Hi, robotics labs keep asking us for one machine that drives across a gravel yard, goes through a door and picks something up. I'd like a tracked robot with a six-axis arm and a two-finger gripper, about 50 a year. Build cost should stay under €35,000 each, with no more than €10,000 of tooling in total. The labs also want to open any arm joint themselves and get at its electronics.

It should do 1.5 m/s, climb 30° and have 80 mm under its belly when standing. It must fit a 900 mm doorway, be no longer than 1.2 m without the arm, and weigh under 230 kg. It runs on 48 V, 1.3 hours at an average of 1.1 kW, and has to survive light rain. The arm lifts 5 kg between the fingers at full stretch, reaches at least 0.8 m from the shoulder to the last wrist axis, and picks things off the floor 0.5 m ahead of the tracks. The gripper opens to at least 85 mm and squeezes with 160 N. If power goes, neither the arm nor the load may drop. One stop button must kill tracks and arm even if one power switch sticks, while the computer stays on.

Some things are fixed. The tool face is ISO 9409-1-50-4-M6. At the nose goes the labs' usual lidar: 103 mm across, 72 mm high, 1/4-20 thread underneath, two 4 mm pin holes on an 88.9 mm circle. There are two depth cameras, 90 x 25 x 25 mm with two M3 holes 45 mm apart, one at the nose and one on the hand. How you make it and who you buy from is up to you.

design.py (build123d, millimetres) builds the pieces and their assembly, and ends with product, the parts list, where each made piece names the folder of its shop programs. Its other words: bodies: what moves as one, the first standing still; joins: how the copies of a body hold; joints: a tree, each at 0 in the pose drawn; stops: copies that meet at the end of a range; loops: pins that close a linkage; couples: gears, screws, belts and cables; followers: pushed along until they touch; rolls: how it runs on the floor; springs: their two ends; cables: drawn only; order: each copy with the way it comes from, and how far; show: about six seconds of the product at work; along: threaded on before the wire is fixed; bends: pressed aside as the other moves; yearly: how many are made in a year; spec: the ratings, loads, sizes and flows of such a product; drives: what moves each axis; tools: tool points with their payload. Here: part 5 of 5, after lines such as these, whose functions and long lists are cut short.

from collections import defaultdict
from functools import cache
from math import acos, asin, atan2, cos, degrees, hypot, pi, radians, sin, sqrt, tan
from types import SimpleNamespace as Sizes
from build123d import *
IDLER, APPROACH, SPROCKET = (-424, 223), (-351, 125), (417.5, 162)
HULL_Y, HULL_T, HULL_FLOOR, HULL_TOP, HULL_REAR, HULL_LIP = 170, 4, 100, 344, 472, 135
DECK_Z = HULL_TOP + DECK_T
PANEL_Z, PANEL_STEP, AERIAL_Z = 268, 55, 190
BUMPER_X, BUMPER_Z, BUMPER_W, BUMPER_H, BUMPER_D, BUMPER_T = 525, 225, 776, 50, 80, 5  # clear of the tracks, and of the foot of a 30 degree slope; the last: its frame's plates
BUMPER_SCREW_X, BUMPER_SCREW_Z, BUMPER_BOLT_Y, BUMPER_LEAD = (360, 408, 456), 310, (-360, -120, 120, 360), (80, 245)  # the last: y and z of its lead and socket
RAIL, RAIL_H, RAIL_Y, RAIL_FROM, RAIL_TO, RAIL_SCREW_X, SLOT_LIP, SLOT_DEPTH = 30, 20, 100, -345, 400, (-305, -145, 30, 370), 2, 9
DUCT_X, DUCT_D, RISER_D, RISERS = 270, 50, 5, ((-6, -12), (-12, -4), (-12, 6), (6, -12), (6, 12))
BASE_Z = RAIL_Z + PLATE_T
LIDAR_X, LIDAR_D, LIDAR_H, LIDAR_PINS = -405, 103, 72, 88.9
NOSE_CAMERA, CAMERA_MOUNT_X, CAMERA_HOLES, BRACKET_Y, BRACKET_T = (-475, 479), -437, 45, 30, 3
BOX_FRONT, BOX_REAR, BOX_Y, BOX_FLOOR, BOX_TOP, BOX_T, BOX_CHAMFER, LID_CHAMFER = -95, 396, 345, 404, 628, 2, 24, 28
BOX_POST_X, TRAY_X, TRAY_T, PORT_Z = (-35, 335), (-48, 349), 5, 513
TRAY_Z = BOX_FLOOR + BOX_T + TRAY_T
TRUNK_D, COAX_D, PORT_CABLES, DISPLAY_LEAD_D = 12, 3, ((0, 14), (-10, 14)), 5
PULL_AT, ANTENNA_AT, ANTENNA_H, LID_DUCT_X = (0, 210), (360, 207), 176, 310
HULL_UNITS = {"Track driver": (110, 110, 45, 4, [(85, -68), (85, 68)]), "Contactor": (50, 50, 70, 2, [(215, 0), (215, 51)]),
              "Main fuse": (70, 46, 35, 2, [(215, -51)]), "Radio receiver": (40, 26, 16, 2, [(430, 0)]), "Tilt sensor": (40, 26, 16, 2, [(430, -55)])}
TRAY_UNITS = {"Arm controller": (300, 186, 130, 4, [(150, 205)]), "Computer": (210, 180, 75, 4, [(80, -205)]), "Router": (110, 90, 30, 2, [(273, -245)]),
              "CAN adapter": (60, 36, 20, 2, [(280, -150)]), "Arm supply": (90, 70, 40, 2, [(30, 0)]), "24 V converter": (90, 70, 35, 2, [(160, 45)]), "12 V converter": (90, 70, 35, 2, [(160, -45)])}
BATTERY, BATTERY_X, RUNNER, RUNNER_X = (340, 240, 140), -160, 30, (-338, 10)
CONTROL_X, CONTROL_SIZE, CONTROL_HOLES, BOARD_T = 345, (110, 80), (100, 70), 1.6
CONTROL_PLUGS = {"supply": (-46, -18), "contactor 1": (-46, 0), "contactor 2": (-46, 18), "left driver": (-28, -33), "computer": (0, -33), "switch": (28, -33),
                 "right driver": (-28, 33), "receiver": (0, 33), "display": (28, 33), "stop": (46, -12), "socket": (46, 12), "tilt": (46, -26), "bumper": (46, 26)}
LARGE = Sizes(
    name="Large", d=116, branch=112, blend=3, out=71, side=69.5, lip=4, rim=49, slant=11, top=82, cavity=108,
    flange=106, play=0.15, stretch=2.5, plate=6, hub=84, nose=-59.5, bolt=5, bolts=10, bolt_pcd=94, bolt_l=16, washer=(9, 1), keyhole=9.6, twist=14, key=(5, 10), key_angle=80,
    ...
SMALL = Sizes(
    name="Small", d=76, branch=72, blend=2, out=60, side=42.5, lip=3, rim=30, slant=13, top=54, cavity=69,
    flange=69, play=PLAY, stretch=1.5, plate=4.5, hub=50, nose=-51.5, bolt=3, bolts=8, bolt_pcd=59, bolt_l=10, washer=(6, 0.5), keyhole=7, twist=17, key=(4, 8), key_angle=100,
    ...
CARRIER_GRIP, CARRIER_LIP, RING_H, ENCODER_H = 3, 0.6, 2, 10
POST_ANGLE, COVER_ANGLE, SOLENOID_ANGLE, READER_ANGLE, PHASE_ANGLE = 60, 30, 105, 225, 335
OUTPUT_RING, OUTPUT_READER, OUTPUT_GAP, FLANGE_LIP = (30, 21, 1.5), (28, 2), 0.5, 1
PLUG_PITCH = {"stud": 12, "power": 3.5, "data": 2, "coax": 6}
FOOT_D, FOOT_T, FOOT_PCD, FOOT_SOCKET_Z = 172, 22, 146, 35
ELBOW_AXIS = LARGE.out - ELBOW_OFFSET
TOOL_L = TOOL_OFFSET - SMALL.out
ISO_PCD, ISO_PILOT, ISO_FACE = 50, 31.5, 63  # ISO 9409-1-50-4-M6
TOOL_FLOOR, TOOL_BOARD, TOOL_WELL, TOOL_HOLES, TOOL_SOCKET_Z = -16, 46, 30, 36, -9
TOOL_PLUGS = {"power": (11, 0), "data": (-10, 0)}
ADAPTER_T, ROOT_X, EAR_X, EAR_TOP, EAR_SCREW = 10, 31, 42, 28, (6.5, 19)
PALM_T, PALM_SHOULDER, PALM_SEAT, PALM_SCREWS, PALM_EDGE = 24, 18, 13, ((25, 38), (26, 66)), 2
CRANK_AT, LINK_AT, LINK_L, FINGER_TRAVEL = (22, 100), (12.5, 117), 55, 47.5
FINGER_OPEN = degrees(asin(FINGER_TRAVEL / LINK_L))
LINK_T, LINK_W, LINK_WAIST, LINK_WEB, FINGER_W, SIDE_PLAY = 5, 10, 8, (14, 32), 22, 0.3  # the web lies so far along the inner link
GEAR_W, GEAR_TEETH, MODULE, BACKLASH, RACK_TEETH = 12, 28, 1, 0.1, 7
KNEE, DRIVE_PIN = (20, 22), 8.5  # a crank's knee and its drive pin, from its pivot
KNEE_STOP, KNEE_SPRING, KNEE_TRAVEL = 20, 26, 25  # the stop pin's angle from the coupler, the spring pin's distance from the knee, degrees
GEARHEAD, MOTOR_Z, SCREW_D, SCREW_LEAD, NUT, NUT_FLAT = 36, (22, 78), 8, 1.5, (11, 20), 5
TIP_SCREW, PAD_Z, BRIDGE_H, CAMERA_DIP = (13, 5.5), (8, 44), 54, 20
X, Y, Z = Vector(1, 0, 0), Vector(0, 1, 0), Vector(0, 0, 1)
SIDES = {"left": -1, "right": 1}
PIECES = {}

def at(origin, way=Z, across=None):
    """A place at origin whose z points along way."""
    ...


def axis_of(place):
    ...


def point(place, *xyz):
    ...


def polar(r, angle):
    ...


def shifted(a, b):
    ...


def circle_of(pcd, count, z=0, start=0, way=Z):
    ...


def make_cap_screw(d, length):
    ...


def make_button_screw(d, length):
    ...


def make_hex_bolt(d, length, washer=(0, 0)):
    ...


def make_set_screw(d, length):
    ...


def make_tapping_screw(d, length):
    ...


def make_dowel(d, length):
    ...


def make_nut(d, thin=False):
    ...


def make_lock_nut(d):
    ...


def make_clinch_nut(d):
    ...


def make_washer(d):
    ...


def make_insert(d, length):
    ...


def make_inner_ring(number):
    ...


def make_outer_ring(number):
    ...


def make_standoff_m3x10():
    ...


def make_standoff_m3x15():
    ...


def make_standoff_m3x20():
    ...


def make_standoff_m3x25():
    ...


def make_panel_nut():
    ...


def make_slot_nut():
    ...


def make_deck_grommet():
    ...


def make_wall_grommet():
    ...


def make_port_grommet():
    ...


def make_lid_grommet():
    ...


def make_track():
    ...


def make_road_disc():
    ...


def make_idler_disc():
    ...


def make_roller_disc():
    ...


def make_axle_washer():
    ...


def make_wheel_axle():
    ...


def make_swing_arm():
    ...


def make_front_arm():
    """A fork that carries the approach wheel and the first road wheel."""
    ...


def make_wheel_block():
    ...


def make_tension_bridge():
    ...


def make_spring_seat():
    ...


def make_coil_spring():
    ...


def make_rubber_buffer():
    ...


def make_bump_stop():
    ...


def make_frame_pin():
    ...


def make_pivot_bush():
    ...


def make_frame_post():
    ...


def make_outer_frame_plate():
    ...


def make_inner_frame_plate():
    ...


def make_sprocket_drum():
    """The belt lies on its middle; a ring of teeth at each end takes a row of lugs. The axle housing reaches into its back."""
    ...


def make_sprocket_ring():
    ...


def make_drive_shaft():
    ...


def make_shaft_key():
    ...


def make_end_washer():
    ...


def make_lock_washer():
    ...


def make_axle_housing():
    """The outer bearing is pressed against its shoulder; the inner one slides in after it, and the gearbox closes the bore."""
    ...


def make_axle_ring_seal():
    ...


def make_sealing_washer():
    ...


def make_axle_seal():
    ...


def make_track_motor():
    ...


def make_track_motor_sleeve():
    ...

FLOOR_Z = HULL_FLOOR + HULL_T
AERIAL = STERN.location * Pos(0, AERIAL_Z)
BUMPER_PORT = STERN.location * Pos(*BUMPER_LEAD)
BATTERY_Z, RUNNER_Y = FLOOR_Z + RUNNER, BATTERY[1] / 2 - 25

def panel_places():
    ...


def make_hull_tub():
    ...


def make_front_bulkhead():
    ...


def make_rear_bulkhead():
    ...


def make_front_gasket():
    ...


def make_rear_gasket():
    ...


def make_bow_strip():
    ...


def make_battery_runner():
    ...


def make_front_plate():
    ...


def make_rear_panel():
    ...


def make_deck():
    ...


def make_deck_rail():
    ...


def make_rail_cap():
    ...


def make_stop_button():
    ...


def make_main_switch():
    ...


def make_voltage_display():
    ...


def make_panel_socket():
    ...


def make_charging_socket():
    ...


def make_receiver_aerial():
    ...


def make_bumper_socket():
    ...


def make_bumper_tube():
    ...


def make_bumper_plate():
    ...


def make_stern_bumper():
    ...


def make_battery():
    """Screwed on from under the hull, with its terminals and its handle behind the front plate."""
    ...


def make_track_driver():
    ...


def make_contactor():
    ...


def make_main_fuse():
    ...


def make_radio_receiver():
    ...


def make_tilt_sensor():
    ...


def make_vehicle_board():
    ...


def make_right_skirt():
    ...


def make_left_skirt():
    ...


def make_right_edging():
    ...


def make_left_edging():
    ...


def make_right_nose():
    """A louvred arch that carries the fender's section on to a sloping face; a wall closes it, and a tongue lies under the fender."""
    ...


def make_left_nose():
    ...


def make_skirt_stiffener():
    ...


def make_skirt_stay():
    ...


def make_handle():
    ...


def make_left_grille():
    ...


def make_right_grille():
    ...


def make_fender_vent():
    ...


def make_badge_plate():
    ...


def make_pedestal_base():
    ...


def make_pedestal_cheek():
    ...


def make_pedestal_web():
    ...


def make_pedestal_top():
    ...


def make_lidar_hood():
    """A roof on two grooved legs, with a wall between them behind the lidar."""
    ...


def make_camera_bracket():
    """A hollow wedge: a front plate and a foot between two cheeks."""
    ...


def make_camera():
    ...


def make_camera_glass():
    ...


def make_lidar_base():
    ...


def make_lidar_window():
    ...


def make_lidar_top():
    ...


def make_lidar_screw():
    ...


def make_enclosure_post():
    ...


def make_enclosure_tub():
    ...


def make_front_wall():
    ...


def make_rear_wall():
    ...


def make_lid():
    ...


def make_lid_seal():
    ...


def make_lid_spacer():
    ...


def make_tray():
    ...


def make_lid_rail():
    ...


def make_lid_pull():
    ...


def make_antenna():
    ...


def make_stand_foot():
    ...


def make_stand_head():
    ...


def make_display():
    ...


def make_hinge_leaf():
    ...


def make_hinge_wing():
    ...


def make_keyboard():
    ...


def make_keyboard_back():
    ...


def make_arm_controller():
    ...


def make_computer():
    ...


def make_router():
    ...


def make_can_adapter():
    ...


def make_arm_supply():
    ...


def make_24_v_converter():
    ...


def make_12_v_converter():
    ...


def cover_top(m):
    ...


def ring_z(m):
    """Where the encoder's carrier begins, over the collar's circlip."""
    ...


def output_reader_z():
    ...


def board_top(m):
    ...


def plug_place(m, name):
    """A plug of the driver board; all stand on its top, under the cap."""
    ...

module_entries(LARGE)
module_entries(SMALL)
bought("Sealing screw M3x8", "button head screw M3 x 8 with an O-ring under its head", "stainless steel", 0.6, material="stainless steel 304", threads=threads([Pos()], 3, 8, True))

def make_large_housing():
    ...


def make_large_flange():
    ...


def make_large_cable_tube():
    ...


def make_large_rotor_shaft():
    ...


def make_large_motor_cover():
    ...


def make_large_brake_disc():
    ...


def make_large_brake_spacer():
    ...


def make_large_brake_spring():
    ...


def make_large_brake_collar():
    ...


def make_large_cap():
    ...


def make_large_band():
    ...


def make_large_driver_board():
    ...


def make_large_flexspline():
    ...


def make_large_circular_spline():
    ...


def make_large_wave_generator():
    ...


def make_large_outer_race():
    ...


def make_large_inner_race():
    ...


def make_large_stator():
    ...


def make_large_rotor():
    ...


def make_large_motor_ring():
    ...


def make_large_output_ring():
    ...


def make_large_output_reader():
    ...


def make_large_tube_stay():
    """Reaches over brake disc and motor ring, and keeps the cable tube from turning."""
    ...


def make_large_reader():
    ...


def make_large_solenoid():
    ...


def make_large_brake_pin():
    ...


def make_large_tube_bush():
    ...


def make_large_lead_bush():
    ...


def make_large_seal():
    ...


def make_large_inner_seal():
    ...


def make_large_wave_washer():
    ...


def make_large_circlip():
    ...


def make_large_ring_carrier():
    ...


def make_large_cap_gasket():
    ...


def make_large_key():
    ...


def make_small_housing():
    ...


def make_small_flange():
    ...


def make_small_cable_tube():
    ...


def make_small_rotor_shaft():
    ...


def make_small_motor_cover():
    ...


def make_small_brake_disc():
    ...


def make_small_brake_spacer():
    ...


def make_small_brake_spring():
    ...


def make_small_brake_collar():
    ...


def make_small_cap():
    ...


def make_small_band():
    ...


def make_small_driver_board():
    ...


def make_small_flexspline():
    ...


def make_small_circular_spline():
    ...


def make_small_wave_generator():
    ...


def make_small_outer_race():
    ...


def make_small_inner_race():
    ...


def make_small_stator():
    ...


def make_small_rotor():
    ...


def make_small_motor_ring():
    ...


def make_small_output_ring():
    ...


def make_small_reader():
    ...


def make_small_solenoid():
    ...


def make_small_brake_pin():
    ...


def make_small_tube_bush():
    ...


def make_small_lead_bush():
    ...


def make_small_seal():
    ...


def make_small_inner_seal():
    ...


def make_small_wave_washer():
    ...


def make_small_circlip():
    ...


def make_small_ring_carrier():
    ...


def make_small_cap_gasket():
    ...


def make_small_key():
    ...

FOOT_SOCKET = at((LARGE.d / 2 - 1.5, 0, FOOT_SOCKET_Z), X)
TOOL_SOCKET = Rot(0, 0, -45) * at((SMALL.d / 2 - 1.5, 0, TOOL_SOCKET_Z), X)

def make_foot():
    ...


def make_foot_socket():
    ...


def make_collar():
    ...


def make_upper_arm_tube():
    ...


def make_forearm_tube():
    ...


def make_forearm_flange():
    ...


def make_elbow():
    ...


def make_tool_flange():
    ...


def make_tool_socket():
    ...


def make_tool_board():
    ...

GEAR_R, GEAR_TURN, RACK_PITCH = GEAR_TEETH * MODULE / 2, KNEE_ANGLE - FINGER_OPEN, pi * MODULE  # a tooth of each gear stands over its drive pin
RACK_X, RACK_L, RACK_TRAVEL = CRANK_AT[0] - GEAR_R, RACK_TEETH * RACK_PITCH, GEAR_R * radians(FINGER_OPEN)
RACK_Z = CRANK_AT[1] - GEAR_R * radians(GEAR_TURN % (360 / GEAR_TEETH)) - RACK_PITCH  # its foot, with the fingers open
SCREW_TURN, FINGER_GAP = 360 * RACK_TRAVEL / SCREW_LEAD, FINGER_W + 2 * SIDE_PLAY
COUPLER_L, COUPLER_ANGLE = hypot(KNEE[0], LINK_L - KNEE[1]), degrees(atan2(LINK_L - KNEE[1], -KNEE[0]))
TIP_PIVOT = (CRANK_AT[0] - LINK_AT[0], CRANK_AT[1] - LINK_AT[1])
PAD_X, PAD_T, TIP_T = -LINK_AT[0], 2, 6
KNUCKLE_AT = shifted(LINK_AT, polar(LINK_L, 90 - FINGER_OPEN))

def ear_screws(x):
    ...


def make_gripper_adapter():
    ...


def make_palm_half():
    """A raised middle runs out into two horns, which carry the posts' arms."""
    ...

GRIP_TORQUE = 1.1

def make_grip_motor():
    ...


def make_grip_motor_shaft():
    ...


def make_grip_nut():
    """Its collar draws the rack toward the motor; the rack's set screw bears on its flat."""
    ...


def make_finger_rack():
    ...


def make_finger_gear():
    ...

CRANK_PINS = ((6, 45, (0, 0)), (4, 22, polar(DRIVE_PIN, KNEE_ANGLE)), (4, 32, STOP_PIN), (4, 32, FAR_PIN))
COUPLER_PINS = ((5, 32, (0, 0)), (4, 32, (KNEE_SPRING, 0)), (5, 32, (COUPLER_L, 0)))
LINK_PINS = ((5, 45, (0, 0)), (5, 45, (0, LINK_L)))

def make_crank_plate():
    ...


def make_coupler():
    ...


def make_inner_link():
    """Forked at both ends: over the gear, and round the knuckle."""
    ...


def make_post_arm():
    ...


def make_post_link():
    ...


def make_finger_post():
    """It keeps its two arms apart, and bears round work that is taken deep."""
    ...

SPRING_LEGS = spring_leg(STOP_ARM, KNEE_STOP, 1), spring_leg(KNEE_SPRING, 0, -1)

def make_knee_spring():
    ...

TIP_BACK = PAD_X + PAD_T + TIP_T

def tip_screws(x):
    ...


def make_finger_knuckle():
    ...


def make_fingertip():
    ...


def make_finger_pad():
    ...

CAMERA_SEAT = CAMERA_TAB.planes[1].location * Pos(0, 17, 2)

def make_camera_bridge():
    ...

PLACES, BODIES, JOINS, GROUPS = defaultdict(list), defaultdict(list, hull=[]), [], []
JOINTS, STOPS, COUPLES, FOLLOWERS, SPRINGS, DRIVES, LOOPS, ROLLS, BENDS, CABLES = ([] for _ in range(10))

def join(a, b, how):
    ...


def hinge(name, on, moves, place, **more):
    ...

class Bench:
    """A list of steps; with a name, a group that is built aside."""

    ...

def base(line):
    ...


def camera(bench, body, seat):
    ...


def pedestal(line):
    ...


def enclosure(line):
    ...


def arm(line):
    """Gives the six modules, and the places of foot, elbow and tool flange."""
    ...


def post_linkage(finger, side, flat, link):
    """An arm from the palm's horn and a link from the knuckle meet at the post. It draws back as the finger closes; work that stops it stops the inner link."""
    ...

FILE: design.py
def gripper(line, root):
    on = lambda places: [root * p for p in places]
    line.put("Gripper adapter", "hand", root)
    line.caps(6, 12, "hand", on(circle_of(ISO_PCD, 4, ADAPTER_T - 6.2, 45)))
    hand, halves = Bench("gripper"), [root * Rot(0, 0, turn) * Plane.XZ.location for turn in (0, 180)]
    up = -axis_of(halves[0])
    hand.put("Palm half", "hand", halves[0], up)
    drive, foot = Bench("screw drive"), root * Pos(0, 0, RACK_Z)
    motor = drive.unit([("Grip motor", "hand", root), ("Grip motor shaft", "grip screw", root)], axis_of(root))
    rack = drive.put("Finger rack", "grip rack", foot)
    nut = drive.put("Grip nut", "grip rack", foot * Pos(0, 0, RACK_L))
    drive.fasten("Set screw", (3, 6), "grip rack", foot * at((0, NUT_FLAT + 6, RACK_L / 2), Y))
    gears = []
    for side, flat in zip(SIDES, halves):
        finger, (crank, coupler, link, tip) = Bench(f"{side} finger"), (f"{side} {part}" for part in ("crank", "coupler", "inner link", "finger"))
        knuckle, normal = flat * Pos(*KNUCKLE_AT), axis_of(flat)
        finger.put("Finger knuckle", tip, knuckle)
        blade = finger.put("Fingertip", tip, knuckle, -Plane(flat).x_dir)
        finger.caps(3, 10, tip, [knuckle * h for h in tip_screws(TIP_BACK + TIP_T)])
        join(finger.put("Finger pad", tip, knuckle, -Plane(flat).x_dir), blade, "glue")
        gears.append(finger.put("Finger gear", crank, flat * Pos(*CRANK_AT) * Rot(0, 0, GEAR_TURN)))
        lever, inner = (flat * Pos(*pivot) * Rot(0, 0, -FINGER_OPEN) for pivot in (CRANK_AT, LINK_AT))
        knee, plates, dowels = lever * Pos(*KNEE) * Rot(0, 0, COUPLER_ANGLE), {}, {}
        spring = finger.put("Knee spring", crank, knee)
        for body, piece, place, gap, pins in ((crank, "Crank plate", lever, GEAR_W, CRANK_PINS), (coupler, "Coupler", knee, FINGER_GAP, COUPLER_PINS)):
            plates[body] = [finger.put(piece, body, place * Pos(0, 0, s * (gap + LINK_T) / 2), s) for s in (1, -1)]
            dowels[body] = [finger.dowels(d, length, body, place * Pos(*spot, -length / 2)) for d, length, spot in pins]
            join(dowels[body], plates[body], "press")
        join(dowels[crank][:2], gears[-1], "press")
        fork = finger.put("Inner link", link, inner, -Plane(inner).x_dir, 40)
        join([finger.dowels(d, length, link, inner * Pos(*spot, -length / 2)) for d, length, spot in LINK_PINS], fork, "press")
        post_linkage(finger, side, flat, link)
        hinge(crank, "hand", crank, lever, range=[0, FINGER_OPEN])
        hinge(link, "hand", link, inner, range=[0, FINGER_OPEN])
        hinge(tip, link, tip, knuckle, range=[-FINGER_OPEN, KNEE_TRAVEL])
        # The spring folds the knee against its stop, which keeps the pads parallel; when the work stops the inner link, the knee straightens and the tip curls in.
        # At the far stop the crank drives the finger as one, and clamps the work.
        hinge(coupler, crank, coupler, knee, range=[-KNEE_TRAVEL, 0])
        STOPS.extend({"joint": coupler, "at": angle, "between": [plates[coupler][0], dowels[crank][k]]} for angle, k in ((-KNEE_TRAVEL, 3), (0, 2)))
        FOLLOWERS.append({"joint": coupler, "between": STOPS[-1]["between"], "toward": 1})
        SPRINGS.append({"copy": spring, **{end: [body, list(point(knee, *leg[1]))] for end, body, leg in zip(("from", "to"), (crank, coupler), SPRING_LEGS)}})
        LOOPS.append({"between": [coupler, tip], "at": list(point(knuckle, *TIP_PIVOT, 0)), "axis": list(normal)})
        drive.fit(finger, Plane(flat).x_dir, 80)
    hand.fit(drive, up, 80)
    hand.put("Palm half", "hand", halves[1], up)
    hand.caps(4, 20, "hand", [flat * Pos(x, z, PALM_SEAT) for flat in halves for x, z in PALM_SCREWS])
    line.fit(hand, axis_of(root), 80)
    eye = Bench("hand camera")
    eye.put("Camera bridge", "hand", root)
    camera(eye, "hand", root * CAMERA_SEAT)
    line.fit(eye, up, 100)
    line.buttons(4, 20, "hand", on(ear_screws(EAR_X + 2)))
    hinge("grip", "hand", "grip screw", root * Pos(0, 0, MOTOR_Z[1]), range=[0, SCREW_TURN])
    hinge("grip rack", "hand", "grip rack", foot * Rot(180, 0, 0), type="slide", range=[0, RACK_TRAVEL])
    COUPLES.append({"follows": "grip rack", "drive": "grip", "ratio": SCREW_LEAD / 360, "between": [nut, motor[1]], "unit": True})
    COUPLES.extend({"follows": f"{side} crank", "drive": "grip rack", "ratio": FINGER_OPEN / RACK_TRAVEL, "between": [gear, rack]} for side, gear in zip(SIDES, gears))
    DRIVES.append({"joint": "grip", "by": motor, "rated": GRIP_TORQUE, "peak": 1.4, "speed": 7200})  # 160 N at the pads are 1260 N in the greased screw, and 0.9 N m; it locks itself


LINE = Bench()
base(LINE)
pedestal(LINE)
enclosure(LINE)
MODULES, FOOT, ELBOW, TOOL = arm(LINE)
HAND = TOOL * Pos(0, 0, -TOOL_L) * Rot(180, 0, 0)
gripper(LINE, HAND)


# ---------------------------------------------------------------- cables
RED, DARK, BLUE, PALE, GREY = "red rubber", "black rubber", "blue rubber", "white rubber", "grey rubber"
# The wires through the joints: diameter, colour, place in the bundle, and the plug and pin that each takes on a board
CHAIN = ((2.2, RED, (1.1, 1.2), ("power", 1)), (2.2, DARK, (1.1, -1.2), ("power", -1)), (1.4, BLUE, (-0.9, 1.8), ("data", 1)), (1.4, PALE, (-0.9, -1.8), ("data", -1)), (1.4, GREY, (-1.4, 0), ("coax", 0)))
MAIN_WIRE, MAIN_SPREAD, FLAT_LEAD = 3.6, 1.55, 1.2  # from foot to elbow the power wires are AWG 10, and the bundle is so much wider; the thickness of a flat lead


def cable(d, finish, corners):
    """Lays a cable from corner to corner (body, point), with bends of over three diameters' radius."""
    points = [Vector(p) for _, p in corners]
    ways = [(b - a).normalized() for a, b in zip(points, points[1:])]
    through = []
    for (body, _), p, before, after in zip(corners, points, ways[:1] + ways, ways + ways[-1:]):
        back = 3.2 * d * tan(radians(before.get_angle(after)) / 2)
        through += [[body, p - before * back, before], [body, p + after * back, after]] if back > 0.3 else [[body, p, after]]
    CABLES.append({"d": d, "finish": finish, "through": through})


def lead(d, finish, z, *spots):
    """A cable on the hull that rises from the first spot to height z, and comes down on the last."""
    over = [Vector(s.X, s.Y, z) for s in spots]
    cable(d, finish, [("hull", p) for p in (spots[0], *over, spots[-1])])


def terminal(name, across=0, copy=0):
    length, _, height, _, places = {**HULL_UNITS, **TRAY_UNITS}[name]
    x, y = places[copy]
    return Vector(x + length / 2 - 10, y + across, (FLOOR_Z if name in HULL_UNITS else TRAY_Z) + height + 8)


def pole(across):
    """A terminal of the battery: plus at -y, minus at +y."""
    return Vector(BATTERY_X - BATTERY[0] / 2 + 10, across, BATTERY_Z + BATTERY[2] + 8)


def board_plug(name):
    return Vector(CONTROL_X + CONTROL_PLUGS[name][0], CONTROL_PLUGS[name][1], FLOOR_Z + 15 + BOARD_T)


def riser(k, finish, start, low, high, end):
    """From the hull, through the grommets of deck and enclosure, to the tray."""
    duct = DUCT_X + RISERS[k][0], RISERS[k][1]
    cable(RISER_D, finish, [("hull", p) for p in (start, (start.X, start.Y, low), (*duct, low), (*duct, high), (end.X, end.Y, high), end)])


def panel_lead(k, behind, end, finish=DARK, aside=0):
    """From a fitting of the rear panel."""
    start, z = point(panel_places()[k], aside, 0, -behind), max(PANEL_Z, end.Z + 35)
    cable(4, finish, [("hull", p) for p in (start, start - X * 14, (end.X, end.Y, z), end)])


def base_cables():
    lead(8, RED, 322, pole(-60), terminal("Main fuse", -15))
    lead(8, RED, 222, terminal("Main fuse", -6), terminal("Contactor", -4))
    lead(8, RED, 210, terminal("Contactor", -16), terminal("Contactor", -15, 1))  # the two contactors lie in series
    lead(5, RED, 205, terminal("Contactor", -8, 1), terminal("Main fuse", 15))
    for k, (side, s) in enumerate(SIDES.items()):
        plug = Vector(SPROCKET[0] - 170, s * (HULL_Y - HULL_T - 45), SPROCKET[1] + 48)
        lead(5, RED, 234, terminal("Contactor", 4 + 4 * s, 1), terminal("Track driver", -s * 40, k))
        lead(5, DARK, 306, pole(50 + 10 * s), terminal("Track driver", -s * 25, k))
        lead(8, DARK, 245, terminal("Track driver", s * 40, k), plug + Y * 6 * s)  # three phases
        lead(5, GREY, 260, terminal("Track driver", s * 20, k), plug - Y * 6 * s)  # encoder and brake
        lead(4, BLUE, 272 + 3 * s, board_plug(f"{side} driver"), terminal("Track driver", 0, k))
        lead(3, GREY, 195, board_plug(f"contactor {k + 1}"), terminal("Contactor", 17, k))  # coil and mirror contact
    lead(2, RED, 200, terminal("Main fuse", -10), board_plug("supply") - Y)
    lead(2, DARK, 292, pole(30), board_plug("supply") + Y)
    lead(3, GREY, 160, board_plug("receiver"), terminal("Radio receiver", 4))
    lead(3, GREY, 150, board_plug("tilt"), terminal("Tilt sensor"))
    strip, plug = point(BUMPER_PORT, 0, 0, -20), board_plug("bumper")
    cable(3, DARK, [("hull", p) for p in (strip, strip - X * 14, (plug.X, plug.Y, strip.Z), plug)])
    cable(3, DARK, [("hull", (BUMPER_X + RUNNER, *BUMPER_LEAD)), ("hull", point(BUMPER_PORT, 0, 0, 20))])
    aerial = terminal("Radio receiver", -4)
    cable(2.5, DARK, [("hull", p) for p in (point(AERIAL, 0, 0, -12), (aerial.X, aerial.Y, AERIAL_Z), aerial)])
    panel_lead(0, 20, terminal("Main fuse", 1), RED, -3)  # charging
    panel_lead(0, 20, pole(75), DARK, 3)
    panel_lead(1, 40, terminal("Main fuse", 5), RED, -5)  # the key switch's second pole
    for k, (behind, plug) in enumerate(((40, "switch"), (40, "stop"), (35, "display"), (20, "socket")), 1):
        panel_lead(k, behind, board_plug(plug))
    riser(0, RED, terminal("Main fuse", 10), 290, 500, terminal("Arm supply", -25))
    riser(1, DARK, pole(20), 312, 506, terminal("Arm supply", -15))
    riser(2, RED, point(panel_places()[1], 5, 0, -40), 296, 490, terminal("24 V converter", 20))
    riser(3, BLUE, board_plug("computer"), 300, 480, terminal("CAN adapter", 6))
    riser(4, GREY, point(panel_places()[2], 5, 0, -40), 306, 575, terminal("Arm controller", -75))  # both channels of the arm's stop


def top_cables():
    for finish, across in ((RED, 0), (DARK, 8)):
        lead(5, finish, 580, terminal("Arm supply", 15 + across), terminal("Arm controller", -55 - across))
        lead(3, finish, 568, terminal("24 V converter", -4 + across), terminal("Arm controller", -34 - across))
        lead(4, finish, 476 + across, terminal("24 V converter", -20 + across), terminal("12 V converter", 20 - across))
        lead(3, finish, 520, terminal("12 V converter", -20 + across), terminal("Computer", 70 + across))
    lead(4, DARK, 496, terminal("Arm supply", -8), terminal("24 V converter", 12))  # the return
    lead(3, DARK, 472, terminal("12 V converter", 0), terminal("Router", 30))
    lead(3, GREY, 514, terminal("Computer", 50), terminal("CAN adapter", -6))
    lead(5, BLUE, 526, terminal("Computer", -40), terminal("Router", 10))
    lead(5, BLUE, 590, terminal("Computer", 30), terminal("Arm controller", -20))
    for s in (1, -1):
        lead(2.5, DARK, 600, Vector(ANTENNA_AT[0], s * ANTENNA_AT[1], BOX_TOP - 12), terminal("Router", -25 + 8 * s))
    head, screen, socket = PLACES["Display"][0], terminal("Computer", 10), point(FOOT * FOOT_SOCKET, 0, 0, 10)
    cable(DISPLAY_LEAD_D, DARK, [("display", point(head, 76, 0, 29)), *(("hull", p) for p in ((LID_DUCT_X, 0, BOX_TOP + 14), (LID_DUCT_X, 0, 560), (screen.X, screen.Y, 560), screen))])
    (_, up), (aside, _) = PORT_CABLES
    trunk, video, port = terminal("Arm controller", 20), terminal("Computer", -55), PORT_Z + up
    cable(TRUNK_D, DARK, [("hull", p) for p in (trunk, (trunk.X, trunk.Y, 592), (60, 0, 592), (-30, 0, port), socket)])
    cable(COAX_D, GREY, [("hull", p) for p in (video, (video.X, video.Y, port), (-50, aside, port), (BOX_FRONT - 20, aside, port), socket + X * 37 - Y * 8, socket - Y * 8)])  # the hand's camera
    eye, gap = Vector(NOSE_CAMERA[0], 36, NOSE_CAMERA[1]), DECK_Z + RAIL_H / 2
    for d, start, y, spot, across in ((5, [(LIDAR_X + LIDAR_D / 2, 0, BASE_Z + 9), (-342, 0, BASE_Z + 9), (-321, 0, gap)], 0, 14, -10),
                                      (3.5, [eye, eye + X * 20, (-420, 36, 468), (-324, 36, 468), (-324, 36, 432), (-260, 36, 432)], 36, 0, -20)):
        end, duct = terminal("Computer", across), (DUCT_X + spot, y / 2.5)
        cable(d, DARK, [("hull", p) for p in (*start, (-260, y, gap), (-90, y, gap), (200, y, gap + 25), (*duct, gap + 25), (*duct, 540), (end.X, end.Y, 540), end)])


def board_end(joint, side, plug, spot):
    """From a terminal or plug on a module's board to above spot: power wires leave level, the others rise."""
    m, (kind, pin) = joint.m, plug
    name, level = "coax" if kind == "coax" else f"{side} {kind}", board_top(m)
    pitch = PLUG_PITCH["stud" if m is LARGE and name in ("tube power", "duct power") else kind]
    end = point(plug_place(m, name if name in m.plugs else f"tube {kind}"), 0, (pin or (1 if side == "duct" else -1)) * pitch / 2, 0)
    corners = [(end.X, end.Y, level + 4), (*spot, level + 4)] if kind == "power" else [(end.X, end.Y, level), (end.X, end.Y, level + 13), (*spot, level + 13)]
    return [(joint.case, point(joint.frame, *c)) for c in corners]


def down_tube(joint, spot, plug, side="tube"):
    """From the board down the cable tube, in which the wires twist, to the output face."""
    m = joint.m
    return [*board_end(joint, side, plug, spot), (joint.case, point(joint.frame, *spot, cover_top(m))), (joint.driven, point(joint.frame, *spot, -m.out))]


def down_duct(joint, spot, plug):
    """From the board down the duct beside the stator, toward the side face."""
    x = joint.m.duct[0] + spot[0]
    return [*board_end(joint, "duct", plug, (x, spot[1])), (joint.case, point(joint.frame, x, spot[1], spot[0]))]


def module_leads(joint):
    """Three phases through the board's hole, and flat leads of brake and encoder through its notches, to plugs on its top."""
    m, level = joint.m, board_top(joint.m)
    lay = lambda d, corners: cable(d, DARK, [(joint.case, point(joint.frame, *c)) for c in corners])
    for k in range(3):
        spot, pin = shifted(polar(m.phase[0], PHASE_ANGLE), polar(0.6 * m.phase_wire, 120 * k)), point(plug_place(m, "motor"), 3 * (k - 1), 0, 0)
        lay(m.phase_wire, [(*spot, m.stator[1]), (*spot, level + 3 * m.phase_wire), (pin.X, pin.Y, level + 3)])
    for name, angle, low in (("brake", SOLENOID_ANGLE, cover_top(m) + m.solenoid[2]), ("encoder", READER_ANGLE, ring_z(m) + ENCODER_H)):
        spot, pin = polar(m.duct[0] - 0.5, angle), polar(*m.plugs[name])
        lay(FLAT_LEAD, [(*spot, low), (*spot, level + 12), (*pin, level + 12), (*pin, level)])
    if m.hat:  # the output reader's lead runs up the wall of the cable tube, to the same plug
        start, wall, turn = polar(OUTPUT_READER[0] / 2 - 1, READER_ANGLE), polar(m.tube_bore / 2 - 1.4, READER_ANGLE), -m.out - 4.5
        lay(FLAT_LEAD, [(*start, output_reader_z()), (*start, turn), (*wall, turn), (*wall, level + 12), (*pin, level + 12), (*pin, level)])


def arm_cables():
    j1, j2, j3, j4, j5, j6 = MODULES
    level, socket = TOOL_FLOOR + BOARD_T, point(TOOL_SOCKET, 0, 0, -7)
    for d, finish, spot, plug in CHAIN:
        (kind, pin), wide = plug, (MAIN_SPREAD * spot[0], MAIN_SPREAD * spot[1])
        tube, duct = (lambda j, s=spot: down_tube(j, s, plug)), (lambda j, s=spot: down_duct(j, s, plug))
        foot = [("hull", point(FOOT * FOOT_SOCKET, -wide[0], wide[1], -10)), ("hull", point(FOOT, *wide, FOOT_SOCKET_Z + wide[0]))]
        for run in (foot + tube(j1, wide)[::-1], duct(j1, wide) + tube(j2, wide)[::-1], duct(j2, wide) + duct(j3, wide)[::-1]):
            cable(MAIN_WIRE if kind == "power" else d, finish, run)
        knee = [("forearm", point(ELBOW, x, spot[1], z + spot[0])) for x, z in ((spot[0], -25), (40, ELBOW_AXIS))]
        x, y = TOOL_PLUGS.get(kind, (0, 0))
        end = {"power": [(*spot, level + 4), (x, y + pin * PLUG_PITCH[kind] / 2, level + 4)], "data": [(x, y + pin, level)], "coax": [(*spot, socket.Z + 2), socket + Z * 1.5]}[kind]
        for run in (down_tube(j3, spot, plug, "wrist") + knee + duct(j4)[::-1], tube(j4) + duct(j5)[::-1], tube(j5) + duct(j6)[::-1], tube(j6) + [("hand", point(TOOL, *p)) for p in end]):
            cable(d, finish, run)
    for joint in MODULES:
        module_leads(joint)
    cable(1.6, GREY, [("hand", point(TOOL, *p)) for p in ((socket.X / 2, socket.Y / 2, level), (socket.X / 2, socket.Y / 2, socket.Z), socket)])
    cable(4, DARK, [("hand", point(TOOL, 0, 0, TOOL_FLOOR)), ("hand", point(HAND, 0, 0, MOTOR_Z[0]))])  # plugged before the palm goes on; its slack lies in the adapter
    outlet, seat = TOOL * TOOL_SOCKET, HAND * CAMERA_SEAT
    cable(2, DARK, [("hand", p) for p in (point(outlet, 0, 0, 13), point(outlet, 0, 0, 20), point(HAND, EAR_X - 6, BRIDGE_H + 5, 0), point(seat, 36, 0, -9), point(seat, 36, 0, 0))])


base_cables()
top_cables()
arm_cables()


def copies(name, piece):
    return [place * piece for place in PLACES[name]]


if __name__ == "__main__":
    assembly = Compound(children=[
        *copies("Hull tub", make_hull_tub()),  # Hull tub
        *copies("Clinch nut M5", make_clinch_nut(5)),  # Clinch nut M5
        *copies("Battery runner", make_battery_runner()),  # Battery runner
        *copies("Front bulkhead", make_front_bulkhead()),  # Front bulkhead
        *copies("Rear bulkhead", make_rear_bulkhead()),  # Rear bulkhead
        *copies("Bow strip", make_bow_strip()),  # Bow strip
        *copies("Inner frame plate", make_inner_frame_plate()),  # Inner frame plate
        *copies("Hex bolt M8x70", make_hex_bolt(8, 70)),  # Hex bolt M8x70
        *copies("Frame pin", make_frame_pin()),  # Frame pin
        *copies("Swing arm", make_swing_arm()),  # Swing arm
        *copies("Pivot bush", make_pivot_bush()),  # Pivot bush
        *copies("Rubber buffer", make_rubber_buffer()),  # Rubber buffer
        *copies("Wheel axle", make_wheel_axle()),  # Wheel axle
        *copies("Bearing 6003 inner ring", make_inner_ring(6003)),  # Bearing 6003 inner ring
        *copies("Bearing 6003 outer ring", make_outer_ring(6003)),  # Bearing 6003 outer ring
        *copies("Bump stop", make_bump_stop()),  # Bump stop
        *copies("Spring seat", make_spring_seat()),  # Spring seat
        *copies("Front arm", make_front_arm()),  # Front arm
        *copies("Coil spring", make_coil_spring()),  # Coil spring
        *copies("Wheel block", make_wheel_block()),  # Wheel block
        *copies("Tension bridge", make_tension_bridge()),  # Tension bridge
        *copies("Thin nut M10", make_nut(10, thin=True)),  # Thin nut M10
        *copies("Hex bolt M10x40", make_hex_bolt(10, 40)),  # Hex bolt M10x40
        *copies("Outer frame plate", make_outer_frame_plate()),  # Outer frame plate
        *copies("Lock nut M8", make_lock_nut(8)),  # Lock nut M8
        *copies("Cap screw M8x60", make_cap_screw(8, 60)),  # Cap screw M8x60
        *copies("Cap screw M8x70", make_cap_screw(8, 70)),  # Cap screw M8x70
        *copies("Frame post", make_frame_post()),  # Frame post
        *copies("Cap screw M8x75", make_cap_screw(8, 75)),  # Cap screw M8x75
        *copies("Road disc", make_road_disc()),  # Road disc
        *copies("Axle washer", make_axle_washer()),  # Axle washer
        *copies("Lock nut M12", make_lock_nut(12)),  # Lock nut M12
        *copies("Roller disc", make_roller_disc()),  # Roller disc
        *copies("Idler disc", make_idler_disc()),  # Idler disc
        *copies("Cap screw M8x20", make_cap_screw(8, 20)),  # Cap screw M8x20
        *copies("Track motor", make_track_motor()),  # Track motor
        *copies("Track motor sleeve", make_track_motor_sleeve()),  # Track motor sleeve
        *copies("Drive shaft", make_drive_shaft()),  # Drive shaft
        *copies("Bearing 6205 inner ring", make_inner_ring(6205)),  # Bearing 6205 inner ring
        *copies("Bearing 6205 outer ring", make_outer_ring(6205)),  # Bearing 6205 outer ring
        *copies("Axle housing", make_axle_housing()),  # Axle housing
        *copies("Axle seal", make_axle_seal()),  # Axle seal
        *copies("Shaft key", make_shaft_key()),  # Shaft key
        *copies("Axle ring seal", make_axle_ring_seal()),  # Axle ring seal
        *copies("Sealing washer", make_sealing_washer()),  # Sealing washer
        *copies("Cap screw M8x25", make_cap_screw(8, 25)),  # Cap screw M8x25
        *copies("Sprocket drum", make_sprocket_drum()),  # Sprocket drum
        *copies("Sprocket ring", make_sprocket_ring()),  # Sprocket ring
        *copies("Cap screw M6x12", make_cap_screw(6, 12)),  # Cap screw M6x12
        *copies("Track", make_track()),  # Track
        *copies("End washer", make_end_washer()),  # End washer
        *copies("Lock washer", make_lock_washer()),  # Lock washer
        *copies("Cap screw M10x25", make_cap_screw(10, 25)),  # Cap screw M10x25
        *copies("Skirt stiffener", make_skirt_stiffener()),  # Skirt stiffener
        *copies("Skirt stay", make_skirt_stay()),  # Skirt stay
        *copies("Cap screw M8x80", make_cap_screw(8, 80)),  # Cap screw M8x80
        *copies("Track driver", make_track_driver()),  # Track driver
        *copies("Cap screw M4x8", make_cap_screw(4, 8)),  # Cap screw M4x8
        *copies("Contactor", make_contactor()),  # Contactor
        *copies("Main fuse", make_main_fuse()),  # Main fuse
        *copies("Radio receiver", make_radio_receiver()),  # Radio receiver
        *copies("Tilt sensor", make_tilt_sensor()),  # Tilt sensor
        *copies("Standoff M3x15", make_standoff_m3x15()),  # Standoff M3x15
        *copies("Vehicle board", make_vehicle_board()),  # Vehicle board
        *copies("Button screw M3x6", make_button_screw(3, 6)),  # Button screw M3x6
        *copies("Rear panel", make_rear_panel()),  # Rear panel
        *copies("Charging socket", make_charging_socket()),  # Charging socket
        *copies("Main switch", make_main_switch()),  # Main switch
        *copies("Stop button", make_stop_button()),  # Stop button
        *copies("Voltage display", make_voltage_display()),  # Voltage display
        *copies("Panel socket", make_panel_socket()),  # Panel socket
        *copies("Bumper socket", make_bumper_socket()),  # Bumper socket
        *copies("Panel nut", make_panel_nut()),  # Panel nut
        *copies("Receiver aerial", make_receiver_aerial()),  # Receiver aerial
        *copies("Nut M8", make_nut(8)),  # Nut M8
        *copies("Rear gasket", make_rear_gasket()),  # Rear gasket
        *copies("Washer M5", make_washer(5)),  # Washer M5
        *copies("Button screw M5x10", make_button_screw(5, 10)),  # Button screw M5x10
        *copies("Deck rail", make_deck_rail()),  # Deck rail
        *copies("Rail cap", make_rail_cap()),  # Rail cap
        *copies("Slot nut", make_slot_nut()),  # Slot nut
        *copies("Deck", make_deck()),  # Deck
        *copies("Deck grommet", make_deck_grommet()),  # Deck grommet
        *copies("Button screw M5x12", make_button_screw(5, 12)),  # Button screw M5x12
        *copies("Battery", make_battery()),  # Battery
        *copies("Button screw M6x45", make_button_screw(6, 45)),  # Button screw M6x45
        *copies("Front plate", make_front_plate()),  # Front plate
        *copies("Front gasket", make_front_gasket()),  # Front gasket
        *copies("Left skirt", make_left_skirt()),  # Left skirt
        *copies("Left nose", make_left_nose()),  # Left nose
        *copies("Clinch nut M4", make_clinch_nut(4)),  # Clinch nut M4
        *copies("Button screw M4x8", make_button_screw(4, 8)),  # Button screw M4x8
        *copies("Left grille", make_left_grille()),  # Left grille
        *copies("Tapping screw 2.9x9.5", make_tapping_screw(2.9, 9.5)),  # Tapping screw 2.9x9.5
        *copies("Fender vent", make_fender_vent()),  # Fender vent
        *copies("Insert M3x4", make_insert(3, 4)),  # Insert M3x4
        *copies("Handle", make_handle()),  # Handle
        *copies("Cap screw M6x10", make_cap_screw(6, 10)),  # Cap screw M6x10
        *copies("Badge plate", make_badge_plate()),  # Badge plate
        *copies("Left edging", make_left_edging()),  # Left edging
        *copies("Right skirt", make_right_skirt()),  # Right skirt
        *copies("Right nose", make_right_nose()),  # Right nose
        *copies("Right grille", make_right_grille()),  # Right grille
        *copies("Right edging", make_right_edging()),  # Right edging
        *copies("Button screw M5x16", make_button_screw(5, 16)),  # Button screw M5x16
        *copies("Bumper tube", make_bumper_tube()),  # Bumper tube
        *copies("Bumper plate", make_bumper_plate()),  # Bumper plate
        *copies("Stern bumper", make_stern_bumper()),  # Stern bumper
        *copies("Pedestal base", make_pedestal_base()),  # Pedestal base
        *copies("Dowel 4x12", make_dowel(4, 12)),  # Dowel 4x12
        *copies("Lidar base", make_lidar_base()),  # Lidar base
        *copies("Lidar window", make_lidar_window()),  # Lidar window
        *copies("Lidar top", make_lidar_top()),  # Lidar top
        *copies("Lidar screw", make_lidar_screw()),  # Lidar screw
        *copies("Pedestal cheek", make_pedestal_cheek()),  # Pedestal cheek
        *copies("Pedestal web", make_pedestal_web()),  # Pedestal web
        *copies("Insert M4x6", make_insert(4, 6)),  # Insert M4x6
        *copies("Cap screw M5x12", make_cap_screw(5, 12)),  # Cap screw M5x12
        *copies("Lidar hood", make_lidar_hood()),  # Lidar hood
        *copies("Cap screw M4x10", make_cap_screw(4, 10)),  # Cap screw M4x10
        *copies("Camera bracket", make_camera_bracket()),  # Camera bracket
        *copies("Camera", make_camera()),  # Camera
        *copies("Camera glass", make_camera_glass()),  # Camera glass
        *copies("Pedestal top", make_pedestal_top()),  # Pedestal top
        *copies("Dowel 6x16", make_dowel(6, 16)),  # Dowel 6x16
        *copies("Cap screw M5x16", make_cap_screw(5, 16)),  # Cap screw M5x16
        *copies("Cap screw M6x18", make_cap_screw(6, 18)),  # Cap screw M6x18
        *copies("Enclosure tub", make_enclosure_tub()),  # Enclosure tub
        *copies("Front wall", make_front_wall()),  # Front wall
        *copies("Lid spacer", make_lid_spacer()),  # Lid spacer
        *copies("Rear wall", make_rear_wall()),  # Rear wall
        *copies("Wall grommet", make_wall_grommet()),  # Wall grommet
        *copies("Port grommet", make_port_grommet()),  # Port grommet
        *copies("Hinge leaf", make_hinge_leaf()),  # Hinge leaf
        *copies("Hinge wing", make_hinge_wing()),  # Hinge wing
        *copies("Enclosure post", make_enclosure_post()),  # Enclosure post
        *copies("Tray", make_tray()),  # Tray
        *copies("Cap screw M6x50", make_cap_screw(6, 50)),  # Cap screw M6x50
        *copies("Arm controller", make_arm_controller()),  # Arm controller
        *copies("Computer", make_computer()),  # Computer
        *copies("Router", make_router()),  # Router
        *copies("CAN adapter", make_can_adapter()),  # CAN adapter
        *copies("Arm supply", make_arm_supply()),  # Arm supply
        *copies("24 V converter", make_24_v_converter()),  # 24 V converter
        *copies("12 V converter", make_12_v_converter()),  # 12 V converter
        *copies("Lid", make_lid()),  # Lid
        *copies("Lid pull", make_lid_pull()),  # Lid pull
        *copies("Antenna", make_antenna()),  # Antenna
        *copies("Lid grommet", make_lid_grommet()),  # Lid grommet
        *copies("Lid seal", make_lid_seal()),  # Lid seal
        *copies("Lid rail", make_lid_rail()),  # Lid rail
        *copies("Cap screw M4x12", make_cap_screw(4, 12)),  # Cap screw M4x12
        *copies("Cap screw M4x16", make_cap_screw(4, 16)),  # Cap screw M4x16
        *copies("Button screw M4x10", make_button_screw(4, 10)),  # Button screw M4x10
        *copies("Stand foot", make_stand_foot()),  # Stand foot
        *copies("Stand head", make_stand_head()),  # Stand head
        *copies("Button screw M6x12", make_button_screw(6, 12)),  # Button screw M6x12
        *copies("Display", make_display()),  # Display
        *copies("Keyboard", make_keyboard()),  # Keyboard
        *copies("Keyboard back", make_keyboard_back()),  # Keyboard back
        *copies("Foot", make_foot()),  # Foot
        *copies("Foot socket", make_foot_socket()),  # Foot socket
        *copies("Hex bolt M5x16", make_hex_bolt(5, 16, LARGE.washer)),  # Hex bolt M5x16
        *copies("Large housing", make_large_housing()),  # Large housing
        *copies("Large stator", make_large_stator()),  # Large stator
        *copies("Large rotor shaft", make_large_rotor_shaft()),  # Large rotor shaft
        *copies("Large rotor", make_large_rotor()),  # Large rotor
        *copies("Bearing 6805 inner ring", make_inner_ring(6805)),  # Bearing 6805 inner ring
        *copies("Bearing 6805 outer ring", make_outer_ring(6805)),  # Bearing 6805 outer ring
        *copies("Large wave washer", make_large_wave_washer()),  # Large wave washer
        *copies("Large motor cover", make_large_motor_cover()),  # Large motor cover
        *copies("Large lead bush", make_large_lead_bush()),  # Large lead bush
        *copies("Cap screw M3x10", make_cap_screw(3, 10)),  # Cap screw M3x10
        *copies("Large seal", make_large_seal()),  # Large seal

        *copies("Large flexspline", make_large_flexspline()),  # Large flexspline
        *copies("Large outer race", make_large_outer_race()),  # Large outer race
        *copies("Large wave generator", make_large_wave_generator()),  # Large wave generator
        *copies("Large inner race", make_large_inner_race()),  # Large inner race
        *copies("Large circular spline", make_large_circular_spline()),  # Large circular spline
        *copies("Cap screw M4x30", make_cap_screw(4, 30)),  # Cap screw M4x30
        *copies("Large flange", make_large_flange()),  # Large flange
        *copies("Large cable tube", make_large_cable_tube()),  # Large cable tube
        *copies("Large inner seal", make_large_inner_seal()),  # Large inner seal
        *copies("Cap screw M4x25", make_cap_screw(4, 25)),  # Cap screw M4x25
        *copies("Large brake spacer", make_large_brake_spacer()),  # Large brake spacer
        *copies("Large brake disc", make_large_brake_disc()),  # Large brake disc
        *copies("Large brake spring", make_large_brake_spring()),  # Large brake spring
        *copies("Large brake collar", make_large_brake_collar()),  # Large brake collar
        *copies("Large circlip", make_large_circlip()),  # Large circlip
        *copies("Large ring carrier", make_large_ring_carrier()),  # Large ring carrier
        *copies("Bearing 6703 inner ring", make_inner_ring(6703)),  # Bearing 6703 inner ring
        *copies("Bearing 6703 outer ring", make_outer_ring(6703)),  # Bearing 6703 outer ring
        *copies("Large motor ring", make_large_motor_ring()),  # Large motor ring
        *copies("Large output ring", make_large_output_ring()),  # Large output ring
        *copies("Large output reader", make_large_output_reader()),  # Large output reader
        *copies("Large tube stay", make_large_tube_stay()),  # Large tube stay
        *copies("Large tube bush", make_large_tube_bush()),  # Large tube bush
        *copies("Large solenoid", make_large_solenoid()),  # Large solenoid
        *copies("Large brake pin", make_large_brake_pin()),  # Large brake pin
        *copies("Large reader", make_large_reader()),  # Large reader
        *copies("Standoff M3x25", make_standoff_m3x25()),  # Standoff M3x25
        *copies("Large driver board", make_large_driver_board()),  # Large driver board
        *copies("Large cap gasket", make_large_cap_gasket()),  # Large cap gasket
        *copies("Foot key", make_large_key()),  # Foot key
        *copies("Large band", make_large_band()),  # Large band
        *copies("Large key", make_large_key()),  # Large key
        *copies("Upper arm tube", make_upper_arm_tube()),  # Upper arm tube
        *copies("Collar", make_collar()),  # Collar
        *copies("Elbow", make_elbow()),  # Elbow
        *copies("Small band", make_small_band()),  # Small band
        *copies("Forearm tube", make_forearm_tube()),  # Forearm tube
        *copies("Forearm flange", make_forearm_flange()),  # Forearm flange
        *copies("Small housing", make_small_housing()),  # Small housing
        *copies("Small stator", make_small_stator()),  # Small stator
        *copies("Small rotor shaft", make_small_rotor_shaft()),  # Small rotor shaft
        *copies("Small rotor", make_small_rotor()),  # Small rotor
        *copies("Bearing 6802 inner ring", make_inner_ring(6802)),  # Bearing 6802 inner ring
        *copies("Bearing 6802 outer ring", make_outer_ring(6802)),  # Bearing 6802 outer ring
        *copies("Small wave washer", make_small_wave_washer()),  # Small wave washer
        *copies("Small motor cover", make_small_motor_cover()),  # Small motor cover
        *copies("Small lead bush", make_small_lead_bush()),  # Small lead bush
        *copies("Small seal", make_small_seal()),  # Small seal
        *copies("Small flexspline", make_small_flexspline()),  # Small flexspline
        *copies("Small outer race", make_small_outer_race()),  # Small outer race
        *copies("Small wave generator", make_small_wave_generator()),  # Small wave generator
        *copies("Small inner race", make_small_inner_race()),  # Small inner race
        *copies("Small circular spline", make_small_circular_spline()),  # Small circular spline
        *copies("Cap screw M3x25", make_cap_screw(3, 25)),  # Cap screw M3x25
        *copies("Small flange", make_small_flange()),  # Small flange
        *copies("Small cable tube", make_small_cable_tube()),  # Small cable tube
        *copies("Small inner seal", make_small_inner_seal()),  # Small inner seal
        *copies("Small brake spacer", make_small_brake_spacer()),  # Small brake spacer
        *copies("Small brake disc", make_small_brake_disc()),  # Small brake disc
        *copies("Small brake spring", make_small_brake_spring()),  # Small brake spring
        *copies("Small brake collar", make_small_brake_collar()),  # Small brake collar
        *copies("Small circlip", make_small_circlip()),  # Small circlip
        *copies("Small ring carrier", make_small_ring_carrier()),  # Small ring carrier
        *copies("Bearing 6700 inner ring", make_inner_ring(6700)),  # Bearing 6700 inner ring
        *copies("Bearing 6700 outer ring", make_outer_ring(6700)),  # Bearing 6700 outer ring
        *copies("Small motor ring", make_small_motor_ring()),  # Small motor ring
        *copies("Small output ring", make_small_output_ring()),  # Small output ring
        *copies("Small tube bush", make_small_tube_bush()),  # Small tube bush
        *copies("Small solenoid", make_small_solenoid()),  # Small solenoid
        *copies("Small brake pin", make_small_brake_pin()),  # Small brake pin
        *copies("Small reader", make_small_reader()),  # Small reader
        *copies("Standoff M3x20", make_standoff_m3x20()),  # Standoff M3x20
        *copies("Small driver board", make_small_driver_board()),  # Small driver board
        *copies("Standoff M3x10", make_standoff_m3x10()),  # Standoff M3x10
        *copies("Small cap gasket", make_small_cap_gasket()),  # Small cap gasket
        *copies("Hex bolt M3x10", make_hex_bolt(3, 10, SMALL.washer)),  # Hex bolt M3x10
        *copies("Small key", make_small_key()),  # Small key
        *copies("Tool flange", make_tool_flange()),  # Tool flange
        *copies("Tool socket", make_tool_socket()),  # Tool socket
        *copies("Tool board", make_tool_board()),  # Tool board
        *copies("Dowel 6x12", make_dowel(6, 12)),  # Dowel 6x12
        *copies("Tool key", make_small_key()),  # Tool key
        *copies("Large cap", make_large_cap()),  # Large cap
        *copies("Sealing screw M3x8", make_button_screw(3, 8)),  # Sealing screw M3x8
        *copies("Small cap", make_small_cap()),  # Small cap
        *copies("Gripper adapter", make_gripper_adapter()),  # Gripper adapter
        *copies("Palm half", make_palm_half()),  # Palm half
        *copies("Grip motor", make_grip_motor()),  # Grip motor
        *copies("Grip motor shaft", make_grip_motor_shaft()),  # Grip motor shaft
        *copies("Finger rack", make_finger_rack()),  # Finger rack
        *copies("Grip nut", make_grip_nut()),  # Grip nut
        *copies("Set screw M3x6", make_set_screw(3, 6)),  # Set screw M3x6
        *copies("Finger knuckle", make_finger_knuckle()),  # Finger knuckle
        *copies("Fingertip", make_fingertip()),  # Fingertip
        *copies("Finger pad", make_finger_pad()),  # Finger pad
        *copies("Finger gear", make_finger_gear()),  # Finger gear
        *copies("Knee spring", make_knee_spring()),  # Knee spring
        *copies("Finger post", make_finger_post()),  # Finger post
        *copies("Crank plate", make_crank_plate()),  # Crank plate
        *copies("Dowel 6x45", make_dowel(6, 45)),  # Dowel 6x45
        *copies("Dowel 4x22", make_dowel(4, 22)),  # Dowel 4x22
        *copies("Dowel 4x32", make_dowel(4, 32)),  # Dowel 4x32
        *copies("Coupler", make_coupler()),  # Coupler
        *copies("Dowel 5x32", make_dowel(5, 32)),  # Dowel 5x32
        *copies("Inner link", make_inner_link()),  # Inner link
        *copies("Dowel 5x45", make_dowel(5, 45)),  # Dowel 5x45
        *copies("Dowel 4x45", make_dowel(4, 45)),  # Dowel 4x45
        *copies("Post arm", make_post_arm()),  # Post arm
        *copies("Dowel 4x8", make_dowel(4, 8)),  # Dowel 4x8
        *copies("Post link", make_post_link()),  # Post link
        *copies("Cap screw M4x20", make_cap_screw(4, 20)),  # Cap screw M4x20
        *copies("Camera bridge", make_camera_bridge()),  # Camera bridge
        *copies("Button screw M4x20", make_button_screw(4, 20)),  # Button screw M4x20
    ])

product = {
    "name": "Tracked mobile manipulator with a six-axis arm",
    "yearly": 50,
    "pieces": PIECES,
    "bodies": BODIES,
    "joins": JOINS,
    "joints": JOINTS,
    "stops": STOPS,
    "loops": LOOPS,
    "couples": COUPLES,
    "followers": FOLLOWERS,
    "springs": SPRINGS,
    "bends": BENDS,
    "drives": DRIVES,
    "rolls": {"along": [-1, 0, 0], "wheels": ROLLS, "driven_by": "left road wheel 3"},  # both sprockets drive, and the wheels roll on the tracks
    "tools": [{"on": "Tool flange-1", "at": list(point(HAND, 0, 0, LINK_AT[1] + LINK_L + sum(PAD_Z) / 2)), "payload_kg": 5}],  # between the closed pads
    # Rails and leads:
    # 48 V traction: battery, 100 A fuse, two contactors in series, two track drivers (30 A, 60 A peak); each feeds its motor's phases, brake and encoder by two cables.
    # 48 V arm: contactors, 40 A fuse, arm supply (limited to 40 A, the arm's 2 kW peak), arm controller, trunk cable, foot socket; red and black AWG 10 wires chain base, shoulder and elbow
    #   on 50 A screw studs (plus M4, minus M3, so that their lugs can't be swapped). A 15 A fuse on the elbow's board guards the AWG 16 wires to the three wrists and the tool board.
    #   Each driver board has plugs for its stator (17.5 A or 4 A peak in the phases; the bus carries only the power drawn), brake solenoid and encoder readers.
    #   Blue and white wires are the CAN bus, ended on the tool board. The grey lead is the hand camera's coax, plugged from board to board as far as the tool socket.
    #   The tool board gives the gripper 48 V through a 5 A fuse (3.4 A, 4.3 A peak), and the tool socket 24 V 0.5 A.
    # 48 V auxiliaries: 10 A fuse, the key switch's second pole, 24 V 10 A converter (the arm controller's logic), 12 V 20 A converter: computer, router, and through the computer display, lidar and cameras.
    # 48 V control: 3 A fuse, the key switch's first pole, vehicle board (5 V 0.5 A for logic, receiver and tilt sensor; the coils and the voltmeter; the rear socket, by a 1 A fuse). The charging socket has a 10 A fuse.
    # All returns go back to the battery's minus. Data, router and gripper leads have several cores, drawn as one
    # Stop: a contact of the stop button lies in series with each contactor's coil, and either contactor drops tracks and arm; the vehicle board closes neither while a mirror contact reports one welded.
    #   The button's other two contacts go to the arm controller. All brakes close without power.
    #   When the stern bumper is pressed or its lead breaks, the vehicle board has the drivers halt the tracks and set the brakes, then opens both contactors, and closes them again for driving forward only.
    # Tilt: above 10 degrees the arm may only fold, the tracks wait until it has, and reverse falls from 0.2 to 0.1 m/s.
    "cables": CABLES,
    "order": GROUPS + LINE.steps,
    "show": [
        {"move": {"left sprocket": 360, "right sprocket": 360, "shoulder": 55, "elbow": -100, "wrist 1": 20}, "seconds": 1.5},
        {"move": {"base": -20, "shoulder": 35, "elbow": -160, "wrist 1": 35, "wrist 2": 10, "wrist 3": 90}, "seconds": 1.2},
        {"move": {"grip": 2350}, "seconds": 0.6},
        {"move": {"shoulder": 85, "elbow": -165, "wrist 1": -10}, "seconds": 0.9},
        {"move": {"base": 75, "shoulder": 45, "elbow": -160, "wrist 1": 25, "wrist 2": -20, "wrist 3": -90}, "seconds": 1.4},
        {"move": {"grip": 0}, "seconds": 0.5},
    ],
    # Every screw in metal takes medium threadlocker, which also seals those in the hull's floor and walls
    "spec": {"grams": 192000, "volts": 48, "watts": 1100, "run_hours": 1.3, "size": [None, 778, None],
             "work": [{"drive": "grip", "by": "motor", "out": "left crank", "travel": FINGER_OPEN, "newtons": 160 * LINK_L, "rated": 1000 * GRIP_TORQUE}]},
}
